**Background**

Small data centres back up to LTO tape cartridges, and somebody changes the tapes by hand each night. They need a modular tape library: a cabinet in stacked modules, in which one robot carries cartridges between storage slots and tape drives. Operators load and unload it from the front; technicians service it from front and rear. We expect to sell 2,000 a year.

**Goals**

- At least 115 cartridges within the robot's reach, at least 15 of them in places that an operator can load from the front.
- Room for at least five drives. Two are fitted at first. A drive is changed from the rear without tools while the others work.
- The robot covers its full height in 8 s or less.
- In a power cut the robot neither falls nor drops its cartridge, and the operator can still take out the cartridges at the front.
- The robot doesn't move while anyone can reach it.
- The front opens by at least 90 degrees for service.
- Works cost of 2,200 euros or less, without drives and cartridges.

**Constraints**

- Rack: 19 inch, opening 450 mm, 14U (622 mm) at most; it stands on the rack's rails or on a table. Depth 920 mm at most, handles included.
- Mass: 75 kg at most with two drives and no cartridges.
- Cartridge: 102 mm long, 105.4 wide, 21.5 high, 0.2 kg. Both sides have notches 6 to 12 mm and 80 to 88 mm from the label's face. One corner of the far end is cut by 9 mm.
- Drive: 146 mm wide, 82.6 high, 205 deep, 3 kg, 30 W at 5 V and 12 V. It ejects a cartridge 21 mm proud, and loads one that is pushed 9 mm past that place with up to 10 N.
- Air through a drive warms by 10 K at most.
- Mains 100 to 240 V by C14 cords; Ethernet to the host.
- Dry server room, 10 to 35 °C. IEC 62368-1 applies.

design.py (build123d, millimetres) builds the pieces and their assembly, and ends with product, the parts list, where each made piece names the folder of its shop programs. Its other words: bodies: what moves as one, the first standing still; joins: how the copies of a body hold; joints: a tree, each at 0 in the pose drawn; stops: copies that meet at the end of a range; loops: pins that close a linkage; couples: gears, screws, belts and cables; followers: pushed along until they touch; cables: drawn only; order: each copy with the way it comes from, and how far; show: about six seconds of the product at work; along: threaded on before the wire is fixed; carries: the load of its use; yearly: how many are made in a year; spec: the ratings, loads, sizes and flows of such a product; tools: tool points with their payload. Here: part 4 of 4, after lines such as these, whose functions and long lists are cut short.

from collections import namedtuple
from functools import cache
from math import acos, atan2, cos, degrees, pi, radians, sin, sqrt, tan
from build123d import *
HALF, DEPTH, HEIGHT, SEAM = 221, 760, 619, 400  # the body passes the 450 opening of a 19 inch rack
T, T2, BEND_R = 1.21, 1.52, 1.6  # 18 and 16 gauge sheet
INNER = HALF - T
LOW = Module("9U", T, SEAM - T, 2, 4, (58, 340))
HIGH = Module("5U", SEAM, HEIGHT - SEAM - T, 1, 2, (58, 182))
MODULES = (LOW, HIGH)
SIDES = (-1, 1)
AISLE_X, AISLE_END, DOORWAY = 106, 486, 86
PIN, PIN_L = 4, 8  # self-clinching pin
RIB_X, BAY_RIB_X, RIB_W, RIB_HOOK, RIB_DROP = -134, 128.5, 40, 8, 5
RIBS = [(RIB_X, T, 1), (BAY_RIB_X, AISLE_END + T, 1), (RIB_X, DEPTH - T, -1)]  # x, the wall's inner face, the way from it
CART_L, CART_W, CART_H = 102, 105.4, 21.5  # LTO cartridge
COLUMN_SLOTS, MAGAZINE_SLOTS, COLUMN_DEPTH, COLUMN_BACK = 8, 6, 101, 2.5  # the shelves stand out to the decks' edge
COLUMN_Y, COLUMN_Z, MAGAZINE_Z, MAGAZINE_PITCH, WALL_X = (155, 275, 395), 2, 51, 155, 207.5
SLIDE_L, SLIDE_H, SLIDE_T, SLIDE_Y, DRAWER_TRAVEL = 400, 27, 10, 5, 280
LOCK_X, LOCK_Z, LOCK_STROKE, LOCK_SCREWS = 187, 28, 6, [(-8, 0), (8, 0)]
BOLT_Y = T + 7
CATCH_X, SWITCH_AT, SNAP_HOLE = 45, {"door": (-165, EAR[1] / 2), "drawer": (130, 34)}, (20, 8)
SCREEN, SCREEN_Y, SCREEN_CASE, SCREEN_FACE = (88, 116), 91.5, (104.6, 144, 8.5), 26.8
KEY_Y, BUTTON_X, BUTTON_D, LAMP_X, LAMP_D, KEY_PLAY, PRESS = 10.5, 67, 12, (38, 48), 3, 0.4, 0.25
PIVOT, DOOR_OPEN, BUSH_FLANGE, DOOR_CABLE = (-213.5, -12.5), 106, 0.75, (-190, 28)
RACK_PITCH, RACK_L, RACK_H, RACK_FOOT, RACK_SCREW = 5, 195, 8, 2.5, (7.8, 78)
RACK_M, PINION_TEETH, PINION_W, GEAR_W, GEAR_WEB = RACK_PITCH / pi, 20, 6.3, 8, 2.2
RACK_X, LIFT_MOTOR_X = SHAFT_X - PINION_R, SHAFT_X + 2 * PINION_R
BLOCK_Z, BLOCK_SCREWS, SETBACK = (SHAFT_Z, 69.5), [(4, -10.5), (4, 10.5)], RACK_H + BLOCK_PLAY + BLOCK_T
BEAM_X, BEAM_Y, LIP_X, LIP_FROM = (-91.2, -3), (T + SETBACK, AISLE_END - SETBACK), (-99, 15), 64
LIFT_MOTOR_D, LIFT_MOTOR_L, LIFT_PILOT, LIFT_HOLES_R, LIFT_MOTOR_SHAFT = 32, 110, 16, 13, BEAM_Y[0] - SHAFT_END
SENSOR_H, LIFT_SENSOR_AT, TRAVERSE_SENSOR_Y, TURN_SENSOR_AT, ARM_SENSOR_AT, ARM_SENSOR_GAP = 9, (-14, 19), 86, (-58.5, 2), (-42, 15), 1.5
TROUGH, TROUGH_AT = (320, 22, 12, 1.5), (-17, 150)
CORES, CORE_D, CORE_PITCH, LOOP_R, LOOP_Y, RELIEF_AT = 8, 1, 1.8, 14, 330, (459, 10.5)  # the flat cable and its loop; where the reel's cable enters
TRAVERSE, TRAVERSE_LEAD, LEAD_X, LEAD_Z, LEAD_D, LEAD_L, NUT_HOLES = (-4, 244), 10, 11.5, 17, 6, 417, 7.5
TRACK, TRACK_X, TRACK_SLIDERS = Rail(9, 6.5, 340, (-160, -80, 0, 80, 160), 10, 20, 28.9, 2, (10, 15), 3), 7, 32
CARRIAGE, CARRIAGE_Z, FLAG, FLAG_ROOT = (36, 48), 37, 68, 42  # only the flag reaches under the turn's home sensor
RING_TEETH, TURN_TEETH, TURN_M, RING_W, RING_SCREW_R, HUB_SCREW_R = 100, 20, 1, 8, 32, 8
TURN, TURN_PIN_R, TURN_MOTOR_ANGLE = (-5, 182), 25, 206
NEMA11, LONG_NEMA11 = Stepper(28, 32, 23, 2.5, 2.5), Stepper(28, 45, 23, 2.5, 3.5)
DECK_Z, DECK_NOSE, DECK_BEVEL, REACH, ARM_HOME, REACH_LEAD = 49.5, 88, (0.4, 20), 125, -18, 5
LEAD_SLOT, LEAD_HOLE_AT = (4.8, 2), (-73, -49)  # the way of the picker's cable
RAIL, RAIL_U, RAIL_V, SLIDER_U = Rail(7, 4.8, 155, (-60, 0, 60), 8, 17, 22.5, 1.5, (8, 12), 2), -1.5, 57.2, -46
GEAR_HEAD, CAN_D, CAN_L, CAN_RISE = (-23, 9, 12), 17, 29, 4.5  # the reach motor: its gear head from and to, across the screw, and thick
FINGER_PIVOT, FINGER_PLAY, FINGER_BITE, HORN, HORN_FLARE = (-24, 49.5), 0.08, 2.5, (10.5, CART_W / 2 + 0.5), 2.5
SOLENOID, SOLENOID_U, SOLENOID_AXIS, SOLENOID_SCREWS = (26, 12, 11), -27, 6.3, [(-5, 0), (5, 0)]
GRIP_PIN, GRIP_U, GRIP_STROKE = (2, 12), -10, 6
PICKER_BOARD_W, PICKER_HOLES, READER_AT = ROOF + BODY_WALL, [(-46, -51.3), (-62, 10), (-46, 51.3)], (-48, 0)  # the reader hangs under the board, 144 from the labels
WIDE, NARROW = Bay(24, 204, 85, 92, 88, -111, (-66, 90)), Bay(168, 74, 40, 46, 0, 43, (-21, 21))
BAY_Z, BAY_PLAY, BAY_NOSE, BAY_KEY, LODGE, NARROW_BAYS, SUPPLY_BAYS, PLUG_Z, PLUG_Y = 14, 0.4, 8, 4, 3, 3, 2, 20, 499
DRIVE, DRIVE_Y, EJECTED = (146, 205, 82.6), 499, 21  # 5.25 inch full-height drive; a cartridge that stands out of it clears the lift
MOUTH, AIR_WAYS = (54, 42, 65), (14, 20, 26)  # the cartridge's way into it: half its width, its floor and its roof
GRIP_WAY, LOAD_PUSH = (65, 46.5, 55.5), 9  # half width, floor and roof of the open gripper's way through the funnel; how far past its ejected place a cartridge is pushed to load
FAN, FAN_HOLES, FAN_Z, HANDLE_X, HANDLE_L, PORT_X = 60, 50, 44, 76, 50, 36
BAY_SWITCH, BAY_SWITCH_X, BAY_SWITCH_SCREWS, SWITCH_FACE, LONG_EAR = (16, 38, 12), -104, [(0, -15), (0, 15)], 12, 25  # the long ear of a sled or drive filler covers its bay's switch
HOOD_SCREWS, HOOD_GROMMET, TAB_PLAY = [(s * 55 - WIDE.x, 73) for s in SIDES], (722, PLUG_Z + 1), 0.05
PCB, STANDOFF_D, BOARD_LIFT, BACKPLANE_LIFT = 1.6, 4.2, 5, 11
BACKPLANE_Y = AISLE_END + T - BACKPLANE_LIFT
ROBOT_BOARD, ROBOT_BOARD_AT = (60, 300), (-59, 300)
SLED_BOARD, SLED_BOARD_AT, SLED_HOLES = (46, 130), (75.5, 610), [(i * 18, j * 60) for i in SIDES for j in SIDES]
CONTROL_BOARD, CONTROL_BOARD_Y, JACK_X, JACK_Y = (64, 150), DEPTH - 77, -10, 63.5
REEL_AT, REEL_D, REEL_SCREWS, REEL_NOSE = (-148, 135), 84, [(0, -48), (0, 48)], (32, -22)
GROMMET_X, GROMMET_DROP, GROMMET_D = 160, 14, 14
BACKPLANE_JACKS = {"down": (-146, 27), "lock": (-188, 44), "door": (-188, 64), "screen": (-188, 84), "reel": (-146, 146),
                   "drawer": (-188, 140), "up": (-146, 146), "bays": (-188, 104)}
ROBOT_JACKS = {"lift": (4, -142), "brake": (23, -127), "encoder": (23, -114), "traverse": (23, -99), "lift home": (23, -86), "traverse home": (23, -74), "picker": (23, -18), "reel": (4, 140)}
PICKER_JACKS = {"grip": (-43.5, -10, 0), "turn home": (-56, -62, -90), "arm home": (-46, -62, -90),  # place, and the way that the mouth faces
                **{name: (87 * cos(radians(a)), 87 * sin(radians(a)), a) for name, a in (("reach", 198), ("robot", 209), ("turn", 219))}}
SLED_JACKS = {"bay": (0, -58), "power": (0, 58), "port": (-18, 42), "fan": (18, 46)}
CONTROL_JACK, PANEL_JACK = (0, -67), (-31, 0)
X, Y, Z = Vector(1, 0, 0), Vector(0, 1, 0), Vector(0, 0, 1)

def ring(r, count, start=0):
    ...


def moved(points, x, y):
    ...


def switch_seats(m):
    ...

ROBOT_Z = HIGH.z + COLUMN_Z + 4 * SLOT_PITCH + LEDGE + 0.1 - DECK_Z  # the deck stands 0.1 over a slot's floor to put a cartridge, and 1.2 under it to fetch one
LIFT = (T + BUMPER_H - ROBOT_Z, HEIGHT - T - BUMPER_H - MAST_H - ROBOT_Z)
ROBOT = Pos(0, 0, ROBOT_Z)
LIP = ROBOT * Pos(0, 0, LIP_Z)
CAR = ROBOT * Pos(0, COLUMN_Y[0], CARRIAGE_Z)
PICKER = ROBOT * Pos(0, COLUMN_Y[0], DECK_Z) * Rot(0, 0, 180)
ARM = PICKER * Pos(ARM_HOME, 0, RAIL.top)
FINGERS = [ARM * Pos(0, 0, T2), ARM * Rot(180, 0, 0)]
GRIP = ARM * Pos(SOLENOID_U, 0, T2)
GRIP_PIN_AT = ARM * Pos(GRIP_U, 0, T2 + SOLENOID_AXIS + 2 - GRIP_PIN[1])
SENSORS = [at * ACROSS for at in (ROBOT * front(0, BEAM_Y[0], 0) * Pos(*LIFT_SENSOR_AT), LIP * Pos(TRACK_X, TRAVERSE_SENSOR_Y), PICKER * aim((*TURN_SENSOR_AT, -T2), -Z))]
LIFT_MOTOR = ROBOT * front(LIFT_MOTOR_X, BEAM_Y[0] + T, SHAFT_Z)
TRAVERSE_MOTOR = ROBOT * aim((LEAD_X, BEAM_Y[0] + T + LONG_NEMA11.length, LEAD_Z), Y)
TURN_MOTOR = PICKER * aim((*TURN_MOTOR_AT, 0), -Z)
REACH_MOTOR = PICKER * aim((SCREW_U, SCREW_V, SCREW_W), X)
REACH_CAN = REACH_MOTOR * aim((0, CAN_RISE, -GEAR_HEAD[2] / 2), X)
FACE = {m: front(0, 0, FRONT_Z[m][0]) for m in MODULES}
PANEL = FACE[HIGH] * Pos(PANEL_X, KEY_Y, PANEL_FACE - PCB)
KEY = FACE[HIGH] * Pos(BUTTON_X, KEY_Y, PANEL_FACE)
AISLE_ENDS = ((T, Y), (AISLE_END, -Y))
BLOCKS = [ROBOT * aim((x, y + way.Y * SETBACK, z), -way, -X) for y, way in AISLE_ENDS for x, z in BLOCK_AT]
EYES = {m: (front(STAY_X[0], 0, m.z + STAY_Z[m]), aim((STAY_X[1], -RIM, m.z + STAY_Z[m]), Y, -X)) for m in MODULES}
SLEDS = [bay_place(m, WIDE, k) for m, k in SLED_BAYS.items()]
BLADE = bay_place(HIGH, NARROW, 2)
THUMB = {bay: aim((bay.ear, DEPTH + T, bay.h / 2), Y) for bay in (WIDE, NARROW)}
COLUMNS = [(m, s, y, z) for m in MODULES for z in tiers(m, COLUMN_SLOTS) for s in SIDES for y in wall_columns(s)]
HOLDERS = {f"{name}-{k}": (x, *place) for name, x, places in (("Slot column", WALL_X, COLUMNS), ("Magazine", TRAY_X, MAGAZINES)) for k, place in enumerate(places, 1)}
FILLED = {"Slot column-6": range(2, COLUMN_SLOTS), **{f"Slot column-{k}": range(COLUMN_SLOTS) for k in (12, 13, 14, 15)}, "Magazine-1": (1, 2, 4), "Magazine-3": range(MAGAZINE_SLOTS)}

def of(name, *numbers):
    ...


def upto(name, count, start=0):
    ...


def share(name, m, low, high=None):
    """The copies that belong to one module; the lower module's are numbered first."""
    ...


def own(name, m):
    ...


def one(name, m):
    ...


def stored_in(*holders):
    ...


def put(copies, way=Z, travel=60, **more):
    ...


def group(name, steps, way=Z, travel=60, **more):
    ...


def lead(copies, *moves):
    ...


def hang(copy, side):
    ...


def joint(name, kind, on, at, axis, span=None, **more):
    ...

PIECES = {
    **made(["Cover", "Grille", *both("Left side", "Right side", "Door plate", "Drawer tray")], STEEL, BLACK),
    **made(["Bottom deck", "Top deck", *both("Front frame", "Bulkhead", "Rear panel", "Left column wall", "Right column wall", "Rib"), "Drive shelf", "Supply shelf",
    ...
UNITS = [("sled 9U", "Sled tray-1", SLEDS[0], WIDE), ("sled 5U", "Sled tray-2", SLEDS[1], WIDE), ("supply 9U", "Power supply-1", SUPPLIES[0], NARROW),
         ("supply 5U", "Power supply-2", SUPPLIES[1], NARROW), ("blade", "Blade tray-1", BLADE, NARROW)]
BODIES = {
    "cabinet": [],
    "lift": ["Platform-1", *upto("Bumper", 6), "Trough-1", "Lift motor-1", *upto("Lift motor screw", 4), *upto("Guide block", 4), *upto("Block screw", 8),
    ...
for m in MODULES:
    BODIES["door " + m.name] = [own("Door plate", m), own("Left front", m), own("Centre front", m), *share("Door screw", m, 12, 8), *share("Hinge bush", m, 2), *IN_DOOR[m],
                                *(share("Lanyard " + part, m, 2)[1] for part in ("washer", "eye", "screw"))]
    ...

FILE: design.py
MM_PER_DEGREE, TURN_RATIO, UNDO = RACK_PITCH * PINION_TEETH / 360, RING_TEETH / TURN_TEETH, 3600
LIFT_TURNS = [z / MM_PER_DEGREE for z in LIFT]

JOINTS = [
    joint("lift", "slide", "cabinet", ROBOT * Pos(RACK_X - RACK_SCREW[0], AISLE_END / 2, sum(BLOCK_Z) / 2), Z, LIFT, holds_by=["Lift motor-1", "Lift motor shaft-1"]),
    joint("lift motor", "hinge", "lift", LIFT_MOTOR, Y, LIFT_TURNS, holds_by=["Lift motor-1", "Lift motor shaft-1"]),
    joint("lift shaft", "hinge", "lift", BLOCKS[0], -Y),
    joint("traverse", "slide", "lift", LIP * Pos(TRACK_X, COLUMN_Y[0], TRACK.h / 2), Y, TRAVERSE),
    joint("traverse motor", "hinge", "lift", TRAVERSE_MOTOR, -Y, [y * 360 / TRAVERSE_LEAD for y in TRAVERSE]),
    joint("turn", "hinge", "traverse", CAR, -Z, TURN),  # from wall to wall only with the arm home and the carriage clear of the masts
    joint("turn motor", "hinge", "turn", TURN_MOTOR, -Z, [a * TURN_RATIO for a in TURN]),
    joint("reach", "slide", "turn", PICKER * Pos(ARM_HOME + SLIDER_U, RAIL_V, 3), -X, [0, REACH]),
    joint("reach motor", "hinge", "turn", REACH_MOTOR, X, [0, REACH * 360 / REACH_LEAD]),
    joint("grip", "slide", "reach", GRIP * Pos(0, 0, SOLENOID_AXIS), -X, [0, GRIP_STROKE]),
    *[joint(f"finger {k}", "hinge", "reach", at * Pos(*FINGER_PIVOT), Z) for k, at in enumerate(FINGERS, 1)],
    joint("cartridge", "slide", "reach", ARM, -X, [0, REACH], comes_out=True, after={"grip": GRIP_STROKE}),
]
for m in MODULES:
    JOINTS += [joint("door " + m.name, "hinge", "cabinet", (*PIVOT, m.z + m.h / 2), -Z, [0, DOOR_OPEN], holds_by=[one("Door magnet", m), own("Door plate", m)],
                     after={"bolt " + m.name: LOCK_STROKE, "drawer " + m.name: 100}),
               joint("bolt " + m.name, "slide", "cabinet", (LOCK_X, BOLT_Y, m.z + LOCK_Z), -X, [0, LOCK_STROKE]),
               joint("drawer " + m.name, "slide", "cabinet", (INNER - SLIDE_T / 2, 100, m.z + m.slides[0]), -Y, [0, DRAWER_TRAVEL], after={"bolt " + m.name: LOCK_STROKE})]
JOINTS += [joint("button", "slide", "door 5U", KEY, Y, [0, KEY_PLAY + PRESS]), joint("plunger", "slide", "door 5U", KEY, Y, [0, PRESS])]
for name, copy, at, bay in UNITS:
    JOINTS += [joint(name, "slide", "cabinet", at * Pos(0, DEPTH - 100, 0), Y, [0, 290], comes_out=True, after={name + " screw": UNDO}),
               joint(name + " screw", "screw", "cabinet", at * THUMB[bay], Y, [0, UNDO], pitch=0.5, comes_out=True)]

JOINS = [
    *[[pin, "Top deck-1", "press"] for pin in upto("Stacking pin", 2)],
    *[[copy, own("Left column wall" if s < 0 else "Right column wall", m), "rests"] for copy, (m, s, *_) in zip(upto("Slot column", len(COLUMNS)), COLUMNS)],
    *[[copy, holder, "snap"] for holder in FILLED for copy in stored_in(holder)],
    *[[copy, "Platform-1", "press"] for copy in (*upto("Robot standoff", 6), *upto("Stop post", 2))],
    *[[copy, "Platform-1", "glue"] for copy in (*upto("Bumper", 6), "Trough-1")],  # both kinds are self-adhesive
    *[[copy, "Lift shaft-1", "press"] for copy in upto("Lift pinion", 2)],
    *[[copy, "Blade tray-1", "press"] for copy in upto("Blade standoff", 4)],
    *[[copy, "Centre front 5U-1", "press"] for copy in upto("Light pipe", 2)],
    ["Clutch inner ring-1", "Lift motor shaft-1", "glue"],  # the key takes the torque, and retaining compound keeps the clutch on
    ["Clutch gear-1", "Clutch outer ring-1", "press"], ["Grip pin-1", "Grip plunger-1", "press"],
    ["Turn pinion-1", "Turn motor shaft-1", "press"], ["Pinion clip-1", "Turn motor shaft-1", "snap"],
    ["Bearing outer ring-1", "Ring gear-1", "press"], ["Bearing inner ring-1", "Hub-1", "press"],  # push fits at nominal size, shut in by carriage and cap
    ["Turn stop pin-1", "Picker deck-1", "press"],
    ["Barcode reader-1", "Picker board-1", "solder"], ["Power switch-1", "Panel board-1", "solder"], ["Bay plug-3", "Blade tray-1", "snap"],
    *[[copy, "Platform-1", "snap"] for copy in ("Screw bush-1", "Strain relief-1", *upto("Home sensor", 2))], *[[copy, "Picker deck-1", "snap"] for copy in ("Home sensor-3", "Arm sensor-1", "Picker grommet-2")],
    ["Picker grommet-1", "Bearing cap-1", "snap"], ["Door grommet-1", "Front frame 5U-1", "snap"], ["Door grommet-2", "Door plate 5U-1", "snap"],
]
for m in MODULES:
    JOINS += [*[[pin, one(deck, m), "press"] for pin, deck in zip(share("Hinge pin", m, 2), ("Bottom deck", "Hinge bracket"))], [one("Hood grommet", m), one("Sled hood", m), "snap"],
              *[[copy, own("Door plate", m), "snap"] for copy in share("Hinge bush", m, 2)],
              *[[copy, own("Bulkhead", m), "snap"] for copy in share("Grommet", m, 2)],
              *[[one(name, m), own("Front frame", m), "snap"] for name in ("Door magnet", "Door switch", "Drawer switch")],
              *[[one(name, m), one("Sled tray", m), "snap"] for name in ("Data port", "Bay plug")],
              *[[copy, own("Drawer tray", m), "rests"] for copy in share("Magazine", m, 2, 1)],
              *[[copy, one("Sled tray", m), "press"] for copy in share("Sled standoff", m, 4)], [one("Bezel light pipe", m), one("Drive bezel", m), "press"],
              *[[copy, own("Bulkhead", m), "press"] for copy in share("Backplane standoff", m, 10, 6)],
              *[[copy, own("Backplane", m), "solder"] for copy in share("Bay socket", m, 7, 5)]]


def rack_steps(m, end):
    """The two racks of the 9U at the front (0) or the rear (1), and what screws them on."""
    way = AISLE_ENDS[end][1]
    return [step for k in (1 + end, 3 + end) for step in (put(of("Rack", k), way, 20), put(of("Rack screw", 2 * k - 1, 2 * k), way, 20))] * (m is LOW)


def rib_step(m, k):
    return lead([f"Rib {m.name}-{k + 1}"], Z * (RIB_DROP + 0.2), Y * RIBS[k][2] * 20)


def module_steps(m):
    rivets, slides, ties = share("Corner rivet", m, 8), share("Slide rivet", m, 4), share("Frame rivet", m, 4)
    eyes = [[put(share(name, m, 2)[k], way, 20) for name in ("Lanyard washer", "Lanyard eye", "Lanyard screw")] for k, way in enumerate((-Y, Y))]
    door = [put(own("Centre front", m))] + ([put("Grille-1", Y)] if m is LOW else [
        put(upto("Light pipe", 2), -Y, 20), put("Button-1", Y), put("Touch screen-1", Y), put(upto("Screen screw", 4), Y),
        *group("panel", [put("Panel board-1"), put(["Power switch-1", "Switch plunger-1"], -Y, 20)], Y), put(upto("Panel screw", 2), Y)])
    bushes, pins = share("Hinge bush", m, 2), share("Hinge pin", m, 2)
    return [
        put(one("Bottom deck", m)), put(pins[0], -Z, 20), put([own("Left column wall", m), own("Right column wall", m)]),
        *group("cage " + m.name, [
            put(own("Bulkhead", m)), put(share("Backplane standoff", m, 10, 6) + share("Grommet", m, 2), Y, 20), *rack_steps(m, 1), rib_step(m, 1),
            *group("backplane " + m.name, [put(own("Backplane", m)), put(share("Bay socket", m, 7, 5), Y, 20)], -Y), put(share("Backplane screw", m, 10, 6), -Y, 20),
            *([put("Cable reel-1", -Y), put(upto("Reel screw", 2), -Y)] if m is HIGH else []),
            put([*share("Drive shelf", m, 4, 2), *share("Supply shelf", m, 3)], Y, 300),
            *group("rear " + m.name, [put(own("Rear panel", m)), rib_step(m, 2), put(share("Bay switch", m, 4, 2), -Y, 20), put(share("Bay switch screw", m, 8, 4), Y, 20)], Y, 100)], Z, 450),
        *group("frame " + m.name, [
            put(own("Front frame", m)), *rack_steps(m, 0), rib_step(m, 0), put([one(name, m) for name in ("Door magnet", "Door switch", "Drawer switch")] + ["Door grommet-1"] * (m is HIGH), -Y, 20),
            put([one("Drawer lock", m), one("Lock bolt", m)], Y, 20), put(share("Lock screw", m, 2), -Y, 20), *eyes[0]], Z, 450),
        *group("deck " + m.name, [put(one("Top deck", m))] + ([put(upto("Stacking pin", 2), -Z, 20)] if m is LOW else [])),
        put(ties[:2], -Z, 20), put(ties[2:], Z, 20), put(own("Left side", m), -X),
        *group("side " + m.name, [put(own("Right side", m)), *[put(of("Cabinet rail", k) + of("Drawer rail", k), -X, 20) for k in ((1, 2) if m is LOW else (3, 4))], put(slides, X, 20)], X),
        put(rivets[:4] + share("Deck rivet", m, 4)[:2], -X, 20), put(rivets[4:] + share("Deck rivet", m, 4)[2:], X, 20),
        {"group": "door " + m.name, "steps": [
            *door, put(own("Left front", m), -Y),
            *group("door plate " + m.name, [put(own("Door plate", m)), put(bushes[0], -Z, 10), put(bushes[1], Z, 10)], Y),
            put(share("Door screw", m, 12, 8) + ["Door grommet-2"] * (m is HIGH), Y, 20), *eyes[1],
            *group("bracket " + m.name, [put(one("Hinge bracket", m)), put(pins[1], Z, 20)], Z, 30)]},
        lead(["@door " + m.name], Z * PIN_L, Y * -60), lead(share("Bracket screw", m, 2), Y * 55, X * 200, Z * 100),
        *group("drawer " + m.name, [put(own("Drawer tray", m)), put(own("Drawer front", m), -Y), put(share("Drawer screw", m, 6, 4), Y, 20)], -Y, 260,
               aside={one("Lock bolt", m): [-LOCK_STROKE, 0, 0]}),
        put(share("Tray rivet", m, 4), -X, 20),
        *[hang(holder, side) for holder, (_, module, side, *_) in HOLDERS.items() if module is m],
    ]


def sled_steps(m):
    return group("sled " + m.name, [
        put(one("Sled tray", m)), put(share("Sled standoff", m, 4), -Z, 20), put(one("Sled board", m), Z, 100), put(share("Sled board screw", m, 4), Z, 20),
        put(one("Bay plug", m), -Y, 20), put(one("Data port", m), Y, 20), put(one("Handle", m), Y, 20), put(share("Handle screw", m, 2), -Y, 20),
        put(one("Fan", m), Z, 100), put(share("Fan screw", m, 4), Y, 20), put(one("Tape drive", m), Z, 100), put(share("Drive screw", m, 4), -Z, 20),
        *group("bezel " + m.name, [put(one("Drive bezel", m)), put(one("Bezel light pipe", m), -Y, 20)], -Y, 20), put(share("Bezel screw", m, 2), -Y, 30),
        *group("hood " + m.name, [put(one("Sled hood", m)), put(one("Hood grommet", m), X, 20)], Z, 100), put(share("Hood screw", m, 2), Y, 20)], Y, 320)

PICKER_STEPS = [
    put("Picker deck-1"), put(["Hub-1", "Home sensor-3"], -Z, 20), put([*upto("Deck screw", 3), "Turn stop pin-1", "Picker grommet-2", "Arm sensor-1"], Z, 20), put(["Turn motor-1", "Turn motor shaft-1"]),
    put(upto("Turn motor washer", 4), -Z, 20), put(upto("Turn motor screw", 4), -Z, 20), put("Turn pinion-1", -Z, 20), put("Pinion clip-1", X, 20),
    put(["Reach motor-1", "Reach gear head-1", "Reach screw-1"], X, 160), put(upto("Reach motor screw", 2), -X, 20),
    put(["Arm rail-1", "Arm slider-1"], Z, 20), put(upto("Rail screw", 3), Z, 20, aside={"Arm slider-1": [-30, 0, 0]}),
    *group("arm", [
        put("Picker arm-1"), put("Reach nut-1", X, 20), put(upto("Reach nut screw", 2), X, 20), put("Cartridge-1", -X, 20),
        put("Finger-1", -Y, 70), put("Finger screw-1", Z, 20), put("Finger-2", Y, 70), put("Finger screw-2", -Z, 20),
        *group("solenoid", [put(["Grip solenoid-1", "Grip plunger-1"]), put("Grip pin-1", -Z, 20)], Z, 30), put(upto("Solenoid screw", 2), -Z, 20)], -X, 160),
    put(upto("Arm screw", 4), Z, 20), lead(["Picker body-1"], X * -5, Z * 60), put(upto("Picker body screw", 4), -Z, 20),
    *group("picker board", [put("Picker board-1"), put("Barcode reader-1", -Z, 20)]), put(upto("Picker board screw", 3), Z, 20),
]
CARRIAGE_STEPS = [
    put("Carriage-1"), lead(["Traverse rail-1", *upto("Traverse slider", 2)], Z * -0.5, X * -40), put(upto("Carriage screw", 8), Z, 20),
    *group("turntable", [
        *group("ring gear", [put("Ring gear-1"), put(["Bearing outer ring-1", "Bearing inner ring-1"], -Z, 20)]), *group("picker", PICKER_STEPS),
        put("Hub liner-1", -Z, 40), put("Bearing cap-1", -Z, 40), put([*upto("Cap screw", 3), "Picker grommet-1"], -Z, 40)]),
    put(upto("Ring gear screw", 3), -Z, 20),
]

ROBOT_STEPS = [
    put("Platform-1"), put([*upto("Robot standoff", 6), *upto("Stop post", 2), *upto("Bumper", 4)], -Z, 20), put(["Robot board-1", "Trough-1", *upto("Bumper", 2, 4)]), put(upto("Robot board screw", 6), Z, 20),
    put("Home sensor-1", -Y, 20), put("Home sensor-2", Z, 20), put("Strain relief-1", -X, 20),
    lead(["Lift motor-1", "Lift motor shaft-1"], Y * 14, Z * 60), put(upto("Lift motor screw", 4), -Y, 20),
    *group("clutch", [put("Clutch gear-1"), put(["Clutch inner ring-1", "Clutch outer ring-1"], -Y, 20)], -Y, 20), put("Lift shaft-1", Y, 500),
    put(upto("Guide block", 2), -Y, 20), put(upto("Guide block", 2, 2), Y, 20), put(upto("Block screw", 4), -Y, 20), put(upto("Block screw", 4, 4), Y, 20),
    put("Lift pinion-1", -Y, 20), put("Lift pinion-2", Y, 20),
    {"group": "carriage", "steps": CARRIAGE_STEPS}, lead(["@carriage"], X * 20, Z * 100), put(upto("Traverse rail screw", 5), -Z, 40),
    put(["Traverse motor-1", "Traverse screw-1", "Traverse nut-1"], -Z, 40), put(upto("Traverse motor screw", 4), -Y, 20), put("Screw bush-1", Y, 20), put(upto("Traverse nut screw", 2), Y, 20),
    put("Rack-5", -Y, 20), put("Rack-6", Y, 20),
]
ORDER = [
    *group("module 9U", [*module_steps(LOW), put("Cover-1", -Z), put(upto("Cover screw", 6), -Z, 20)]),
    *group("module 5U", module_steps(HIGH)), *[lead(upto("Stacking screw", 2, 1 + s), Z * 8, X * -s * 100, Z * 250) for s in SIDES],
    *[lead(stored_in(holder), X * -HOLDERS[holder][2] * 120, Z * HEIGHT) for holder in FILLED],
    *group("robot", ROBOT_STEPS, Z, 200), *[lead(upto("Rack screw", 2, 8 + 2 * k), way * 30, X * 150, Z * 250) for k, (_, way) in enumerate(AISLE_ENDS)],
    put("Cover-2"), put(upto("Cover screw", 6, 6), Z, 20),
    *sled_steps(LOW), *sled_steps(HIGH), *[put(BODIES["supply " + m.name], Y, 300) for m in MODULES],
    *group("blade", [put("Blade tray-1"), put(upto("Blade standoff", 4), -Z, 20), put("Bay plug-3", -Y, 20), put("Control board-1"), put(upto("Control board screw", 4), Z, 20),
                     put("Handle-3", Y, 20), put(of("Handle screw", 5, 6), -Y, 20)], Y, 300),
    put([*upto("Drive filler", 4), *upto("Supply filler", 3)], Y, 30), put([*upto("Thumb screw", 5), *upto("Filler screw", 7)], Y, 20),
]


def cable(d, *legs, finish="black rubber"):
    """Each leg is a body, a place and the corners that the cable passes there; the corners are rounded."""
    corners, through = [(body, (place * Pos(p)).position) for body, place, *points in legs for p in points], []
    for k, ((body, a), (other, b)) in enumerate(zip(corners, corners[1:])):
        way, r = (b - a).normalized(), min(2 * d, (b - a).length / 3)
        through += [[body, a + way * r * (k > 0), way], [other, b - way * r * (k < len(corners) - 2), way]]
    return {"d": d, "finish": finish, "through": through}


def backward(leg):
    return *leg[:2], *leg[:1:-1]


def to_backplane(m, jack, *points):
    x, z = BACKPLANE_JACKS[jack]
    return "cabinet", Pos(0, 0, m.z), *points, (-x, RUN_Y, z), (-x, BACKPLANE_Y - PCB, z)


def across(m, jack, lane, *points):
    """From the left side, behind the bulkhead and over the drive bays, to the backplane."""
    z, x = m.h - GROMMET_DROP + lane, GROMMET_X
    return to_backplane(m, jack, *points, (-x, RUN_Y, z), (-x, CROSS_Y, z), (x, CROSS_Y, z), (x, RUN_Y + lane, z), (x, RUN_Y + lane, BACKPLANE_JACKS[jack][1]))


def along_left(m, lane, x, z):
    return (x, 30 + lane, z), (-RUN_X, 30 + lane, z), (-RUN_X, 30 + lane, m.h - GROMMET_DROP + lane), (-RUN_X, RUN_Y, m.h - GROMMET_DROP + lane)


def to_robot(jack, *points, lane=0, high=20, pin=(0, 0)):
    """Over the board, and down into an upright jack."""
    (x, y), = moved(moved([ROBOT_JACKS[jack]], *ROBOT_BOARD_AT), *pin)
    return "lift", ROBOT, *points, *[(x + lane, 140, high), (x + lane, y, high)] * bool(lane), (x, y, high), (x, y, BOARD_LIFT + PCB)


def to_picker(jack, *points, pin=0):
    """Up beside the board's edge, and into a jack that lies on its side."""
    u, v, mouth = PICKER_JACKS[jack]
    corners = [(7.5, PICKER_BOARD_W - 4), (7.5, PICKER_BOARD_W + PCB + 2.2), (0, PICKER_BOARD_W + PCB + 2.2), (0, PICKER_BOARD_W + PCB)]
    return "turn", PICKER, *points, *[(Pos(u, v) * Rot(0, 0, mouth) * Pos(out, pin, w)).position for out, w in corners]


def to_sled(m, jack, *points):
    (x, y), = moved([SLED_JACKS[jack]], *SLED_BOARD_AT)
    return "sled " + m.name, SLEDS[m is HIGH], *points, (x, y, points[-1][2]), (x, y, BOARD_LIFT + PCB)


def picker_core(k):
    """One core of the flat cable. It lies in the trough, and rolls along at half the carriage's speed; under the carriage the cores are gathered, four by two, to pass the hub."""
    s, a, b = k - (CORES - 1) / 2, (k // 2 - 1.5) * 1.1, k % 2 - 0.5
    x, y, floor, under = TROUGH_AT[0] + s * CORE_PITCH, ROBOT_BOARD_AT[1] + ROBOT_JACKS["picker"][1] - 2 * s, T + TROUGH[3] + CORE_D / 2 + 0.1, b - T2 - LEAD_SLOT[1] / 2
    loop = [(x, LOOP_Y + dy, floor + LOOP_R + dz) for dy, dz in ring(LOOP_R, 8, -90)[:5]]
    top, (u, v) = loop[-1][2] - CARRIAGE_Z, LEAD_HOLE_AT
    return cable(CORE_D, backward(to_robot("picker", *loop[::-1], (x, y, floor), (x, y, 17), high=17, pin=(0, -2 * s))), ("traverse", CAR, (x, 30, top), (x, -a, top), (b, -a, top)),
                 to_picker("robot", (-b, a, under), (a - 24, a, under), (a - 24, v - a, under), (u - b, v - a, under), (u - b, v - a, 20), pin=1.25 * s), finish="white plastic")


WOUND = [(x, -6 - 0.4 * k, -z) for k, (x, z) in enumerate(3 * ring(REEL_D / 2 - 6, 8, 45))]  # the turns that the reel still holds
COILED = [(u - 30, -12 - 0.4 * k, w + 20) for k, (u, w) in enumerate(15 * ring(3.5, 6, 180))]  # the gripper's lead, which stretches with the arm
HANG_X = (LIP_X[0] - AISLE_X) / 2
RUN_X, RUN_Y, CROSS_Y, SCREEN_BACK, DRIVE_BACK = 213, 462, 540, SCREEN_FACE - SCREEN_CASE[2], DRIVE_Y + DRIVE[1]  # where cables run
CABLES = [
    cable(4, backward(to_backplane(LOW, "up", (103, RUN_Y, BACKPLANE_JACKS["up"][1]))), to_backplane(HIGH, "down", (103, RUN_Y, BACKPLANE_JACKS["down"][1]))),
    cable(3, ("door 5U", Pos(0, 0, HIGH.z + DOOR_CABLE[1]), (-40, -SCREEN_BACK, 0), (-40, -8.5, 0), (DOOR_CABLE[0], -8.5, 0)), across(HIGH, "screen", 3.5, *along_left(HIGH, 3.5, *DOOR_CABLE))),
    cable(2.5, ("door 5U", FACE[HIGH], (17, 28, SCREEN_BACK), (17, 28, 12)), ("door 5U", PANEL, (*PANEL_JACK, -11), (*PANEL_JACK, 0))),
    cable(3, backward(across(HIGH, "reel", -3.5, (REEL_AT[0], RUN_Y, REEL_AT[1]))),  # it runs through the reel, and hangs inside the aisle, clear of the decks
          ("cabinet", Pos(REEL_AT[0], AISLE_END, HIGH.z + REEL_AT[1]), (0, WOUND[0][1], 0), *WOUND, (HANG_X - REEL_AT[0], WOUND[-1][1], -12)),
          to_robot("reel", (HANG_X, RELIEF_AT[0], 30), (HANG_X, *RELIEF_AT), (-55, *RELIEF_AT), (-55, 450, 20))),
    *[cable(1.5, ("lift", LIFT_MOTOR, (4 * s - 6, 4, -LIFT_MOTOR_L), (4 * s - 6, 4, -LIFT_MOTOR_L - 10)), to_robot("lift", pin=(1.25 * s, 0))) for s in SIDES],
    cable(2, ("lift", LIFT_MOTOR, (2, 0, -LIFT_MOTOR_L), (2, 0, -LIFT_MOTOR_L - 8)), to_robot("brake", lane=-5, high=18)),
    cable(2.5, ("lift", LIFT_MOTOR, (2, 6, -LIFT_MOTOR_L), (2, 6, -LIFT_MOTOR_L - 8)), to_robot("encoder", lane=-5, high=22)),
    cable(3, ("lift", TRAVERSE_MOTOR, (-LONG_NEMA11.side / 2, -10, -20), (-24, -10, -20)), to_robot("traverse", (-12.5, 55, 6), (-12.5, 128, 6), lane=5, high=17)),
    cable(2, ("lift", SENSORS[0], (0, 0, -2.5), (0, 0, -8)), to_robot("lift home", (-18, 32, 6), (-18, 126, 6), lane=5, high=20.5)),
    cable(2, ("lift", SENSORS[1], (0, 5.5, 3), (0, 15, 3)), to_robot("traverse home", (-8, 98, 12), (-8, 126, 12), lane=5, high=23)),
    *map(picker_core, range(CORES)),
    *[cable(1.5, ("turn", REACH_CAN, (0, 0, GEAR_HEAD[0] - CAN_L + 4 + s), (0, -14, GEAR_HEAD[0] - CAN_L + 4 + s)), to_picker("reach", pin=-1.25 * s)) for s in SIDES],
    cable(2, ("turn", TURN_MOTOR, (-5, NEMA11.side / 2, -18), (-5, 20, -18)), to_picker("turn")),
    cable(2, ("turn", SENSORS[2], (0, 0, -2.5), (0, 0, -4.5)), to_picker("turn home", (-71, 2, 3), (-71, -43, 3), (-62, -48, 3), (-69, -58, 3), (-69, -66, 16))),
    cable(2, ("turn", PICKER * Pos(*ARM_SENSOR_AT), (-12, 0, 3), (-28, 0, 3)), to_picker("arm home", (-70, 8, 6), (-70, -42, 6), (-62, -45, 6), (-68, -56, 6), (-68, -64, 19), (-58, -66, 22))),
    cable(2, ("reach", GRIP, (9, -SOLENOID[1] / 2, 9), (9, -10, 9)), to_picker("grip", *COILED, (-36, -50, 27), (-36, -14, 27))),
    cable(4, ("blade", BLADE, (0, PLUG_Y + 10, PLUG_Z), (0, CONTROL_BOARD_Y + CONTROL_JACK[1], PLUG_Z), (0, CONTROL_BOARD_Y + CONTROL_JACK[1], BOARD_LIFT + PCB))),
]
for m, sled in zip(MODULES, SLEDS):
    (door_x, door_z), (drawer_x, drawer_z), (hole_y, hole_z) = *SWITCH_AT.values(), HOOD_GROMMET
    ends = [(body, at, (0, -11, 1.7), (0, -16, 1.7)) for body, at in zip(("cabinet", "door " + m.name), EYES[m])]
    CABLES += [cable(1.5, ends[0], backward(ends[1]), finish="stainless steel")]
    # one lead links the bay switches of a module, and crosses over the drive bays to the backplane
    *lower_seats, (seat_x, seat_z) = switch_seats(m)
    seat_y, seat_end, lead_x, lead_z = DEPTH - T - BAY_SWITCH[2] / 2, BAY_SWITCH[1] / 2, GROMMET_X + 3.5, m.h - GROMMET_DROP
    CABLES += [cable(3, ("cabinet", Pos(0, 0, m.z), (x, seat_y, z + seat_end), (x, seat_y, z + WIDE.pitch - seat_end))) for x, z in lower_seats]
    CABLES += [cable(3, to_backplane(m, "bays", (seat_x, seat_y, seat_z + seat_end), (seat_x, seat_y, lead_z), (seat_x, CROSS_Y + 10, lead_z), (lead_x, CROSS_Y + 10, lead_z),
                                     (lead_x, RUN_Y, lead_z), (lead_x, RUN_Y, BACKPLANE_JACKS["bays"][1])))]
    CABLES += [cable(3, to_backplane(m, "drawer", (drawer_x, 7, drawer_z), (drawer_x, 30, drawer_z), (drawer_x, 30, 14), (RUN_X - 1, 30, 14), (RUN_X - 1, RUN_Y, 14))),
               cable(3, to_backplane(m, "lock", (LOCK_X - 7, 8, LOCK_Z - 8), (LOCK_X - 7, 8, 10), (RUN_X - 1, 22, 10), (RUN_X - 1, RUN_Y, 10))),
               cable(3, across(m, "door", 0, (door_x, 7, door_z), *along_left(m, 0, door_x, door_z))),
               cable(4, to_sled(m, "bay", (WIDE.plug, PLUG_Y + 10, PLUG_Z), (WIDE.plug, PLUG_Y + 30, PLUG_Z))),
               cable(4, to_sled(m, "power", (15, DRIVE_BACK, 36), (15, hole_y, 36), (30, hole_y, hole_z + 3), (SLED_BOARD_AT[0], hole_y, hole_z + 3))),
               cable(2.5, to_sled(m, "port", (-10, DRIVE_BACK, 36), (-10, hole_y - 3, 36), (10, hole_y - 3, hole_z - 2), (60, hole_y - 3, hole_z - 2))),
               cable(2, to_sled(m, "fan", (FAN / 2 - WIDE.x, 748, hole_z - 2), (20, 748, hole_z - 2), (30, hole_y + 3, hole_z - 2), (92, hole_y + 3, hole_z - 2))),
               cable(5, ("sled " + m.name, sled, (PORT_X, DRIVE_BACK, FAN_Z), (PORT_X, DEPTH + T - 14, FAN_Z)))]


def pose(seconds, lift=0, traverse=0, turn=0, reach=0, grip=0, back=0):
    """back: how far the open gripper has drawn away from the cartridge, which stays."""
    return {"move": {"lift motor": lift / MM_PER_DEGREE, "traverse motor": traverse * 360 / TRAVERSE_LEAD, "turn motor": turn * TURN_RATIO,
                     "reach motor": (reach - back) * 360 / REACH_LEAD, "grip": grip * GRIP_STROKE, "cartridge": back}, "seconds": seconds}


AT_DRIVE = round(LOW.z + BAY_Z + T + MOUTH[1] + 0.6 - DECK_Z - ROBOT_Z, 1), 234, 90
TO_SLOT, TO_DRIVE = WALL_X - COLUMN_BACK - CART_L - ARM_HOME, DRIVE_Y - EJECTED + LOAD_PUSH - COLUMN_Y[0] - AT_DRIVE[1] - ARM_HOME
product = {
    "name": "Modular tape library 14U",
    "yearly": 2000,
    "pieces": PIECES,
    "bodies": BODIES,
    "joins": JOINS,
    "joints": JOINTS,

    "stops": [
        {"joint": "lift", "at": LIFT[0], "between": ["Bumper-1", "Cover-1"]}, {"joint": "lift", "at": LIFT[1], "between": ["Bumper-5", "Cover-2"]},
        *[{"joint": "traverse", "at": end, "between": [f"Traverse slider-{k}", f"Stop post-{k}"]} for k, end in enumerate(TRAVERSE, 1)],
        *[{"joint": "turn", "at": angle, "between": ["Turn stop pin-1", "Ring gear-1"]} for angle in TURN],
        # each door's lanyard comes taut at 104 degrees and takes the blow, just before these meet
        {"joint": "door 9U", "at": DOOR_OPEN, "between": ["Left front 9U-1", "Bottom deck-1"]}, {"joint": "door 5U", "at": DOOR_OPEN, "between": ["Left front 5U-1", "Hinge bracket-2"]},
    ],
    "followers": [{"joint": "plunger", "between": ["Switch plunger-1", "Button-1"], "toward": -1}],
    "loops": [{"type": "slot", "between": [f"finger {k}", "grip"], "at": (GRIP_PIN_AT * Pos(0, 0, 3)).position, "axis": Z, "along": Y} for k in (1, 2)],
    "couples": [
        {"follows": "lift shaft", "drive": "lift motor", "ratio": 1, "between": ["Lift pinion-1", "Clutch gear-1"]},
        {"follows": "lift", "drive": "lift shaft", "ratio": MM_PER_DEGREE, "between": ["Rack-5", "Lift pinion-1"]},
        {"follows": "traverse", "drive": "traverse motor", "ratio": TRAVERSE_LEAD / 360, "starts": 5, "between": ["Traverse nut-1", "Traverse screw-1"]},
        {"follows": "turn", "drive": "turn motor", "ratio": 1 / TURN_RATIO, "between": ["Ring gear-1", "Turn pinion-1"]},
        {"follows": "reach", "drive": "reach motor", "ratio": REACH_LEAD / 360, "starts": 5, "between": ["Reach nut-1", "Reach screw-1"]},
    ],
    "cables": CABLES,
    "order": ORDER,
    "show": [
        {"light": True, "move": {"bolt 9U": LOCK_STROKE, "bolt 5U": LOCK_STROKE}, "seconds": 0.2},
        {"move": {"drawer 9U": 260, "drawer 5U": 260}, "seconds": 0.7},
        {"move": {"door 9U": 100, "door 5U": 100, "drawer 9U": 0, "drawer 5U": 0}, "seconds": 0.8},
        pose(0.5, reach=TO_SLOT), pose(0.15, reach=TO_SLOT, grip=1), pose(0.35, reach=TO_SLOT, grip=1, back=60),
        pose(0.35, reach=TO_SLOT, grip=1), pose(0.15, reach=TO_SLOT), pose(0.5),
        pose(1, AT_DRIVE[0], turn=90), pose(0.4, *AT_DRIVE), pose(0.4, *AT_DRIVE, TO_DRIVE), pose(0.15, *AT_DRIVE, TO_DRIVE, 1), pose(0.4, *AT_DRIVE, TO_DRIVE, 1, TO_DRIVE),
    ],
    "carries": [{"on": ["Slot column-1"], "newtons": 16}, {"on": ["Magazine-2"], "newtons": 12}, {"on": ["Drive shelf-2"], "newtons": 45}],

    "spec": {
        "size": [2 * HALF, None, HEIGHT], "grams": 66000, "volts": 230, "watts": 300,
        "work": [{"drive": "lift motor", "by": "motor", "out": "lift", "travel": 520, "newtons": 2, "rated": 1800},
                 {"drive": "traverse motor", "by": "motor", "out": "traverse", "travel": 240, "newtons": 10, "rated": 100},
                 {"drive": "turn motor", "by": "motor", "out": "turn", "travel": 187, "newtons": 60, "rated": 60},
                 {"drive": "reach motor", "by": "motor", "out": "reach", "travel": 124, "newtons": 15, "rated": 40}],
        "mates": [["Mains inlet-1", "C14"], ["Sled tray-1", "fan 60 seat"]],
        "swap": {"pull": [0, 1, 0], "grip": "Handle-1", "release": "sled 9U screw", "tools": False, "undo": ["Thumb screw-1"]},
        "air": {"in": [0, -1, 0], "watts": 300, "rise": 15},
    },
}
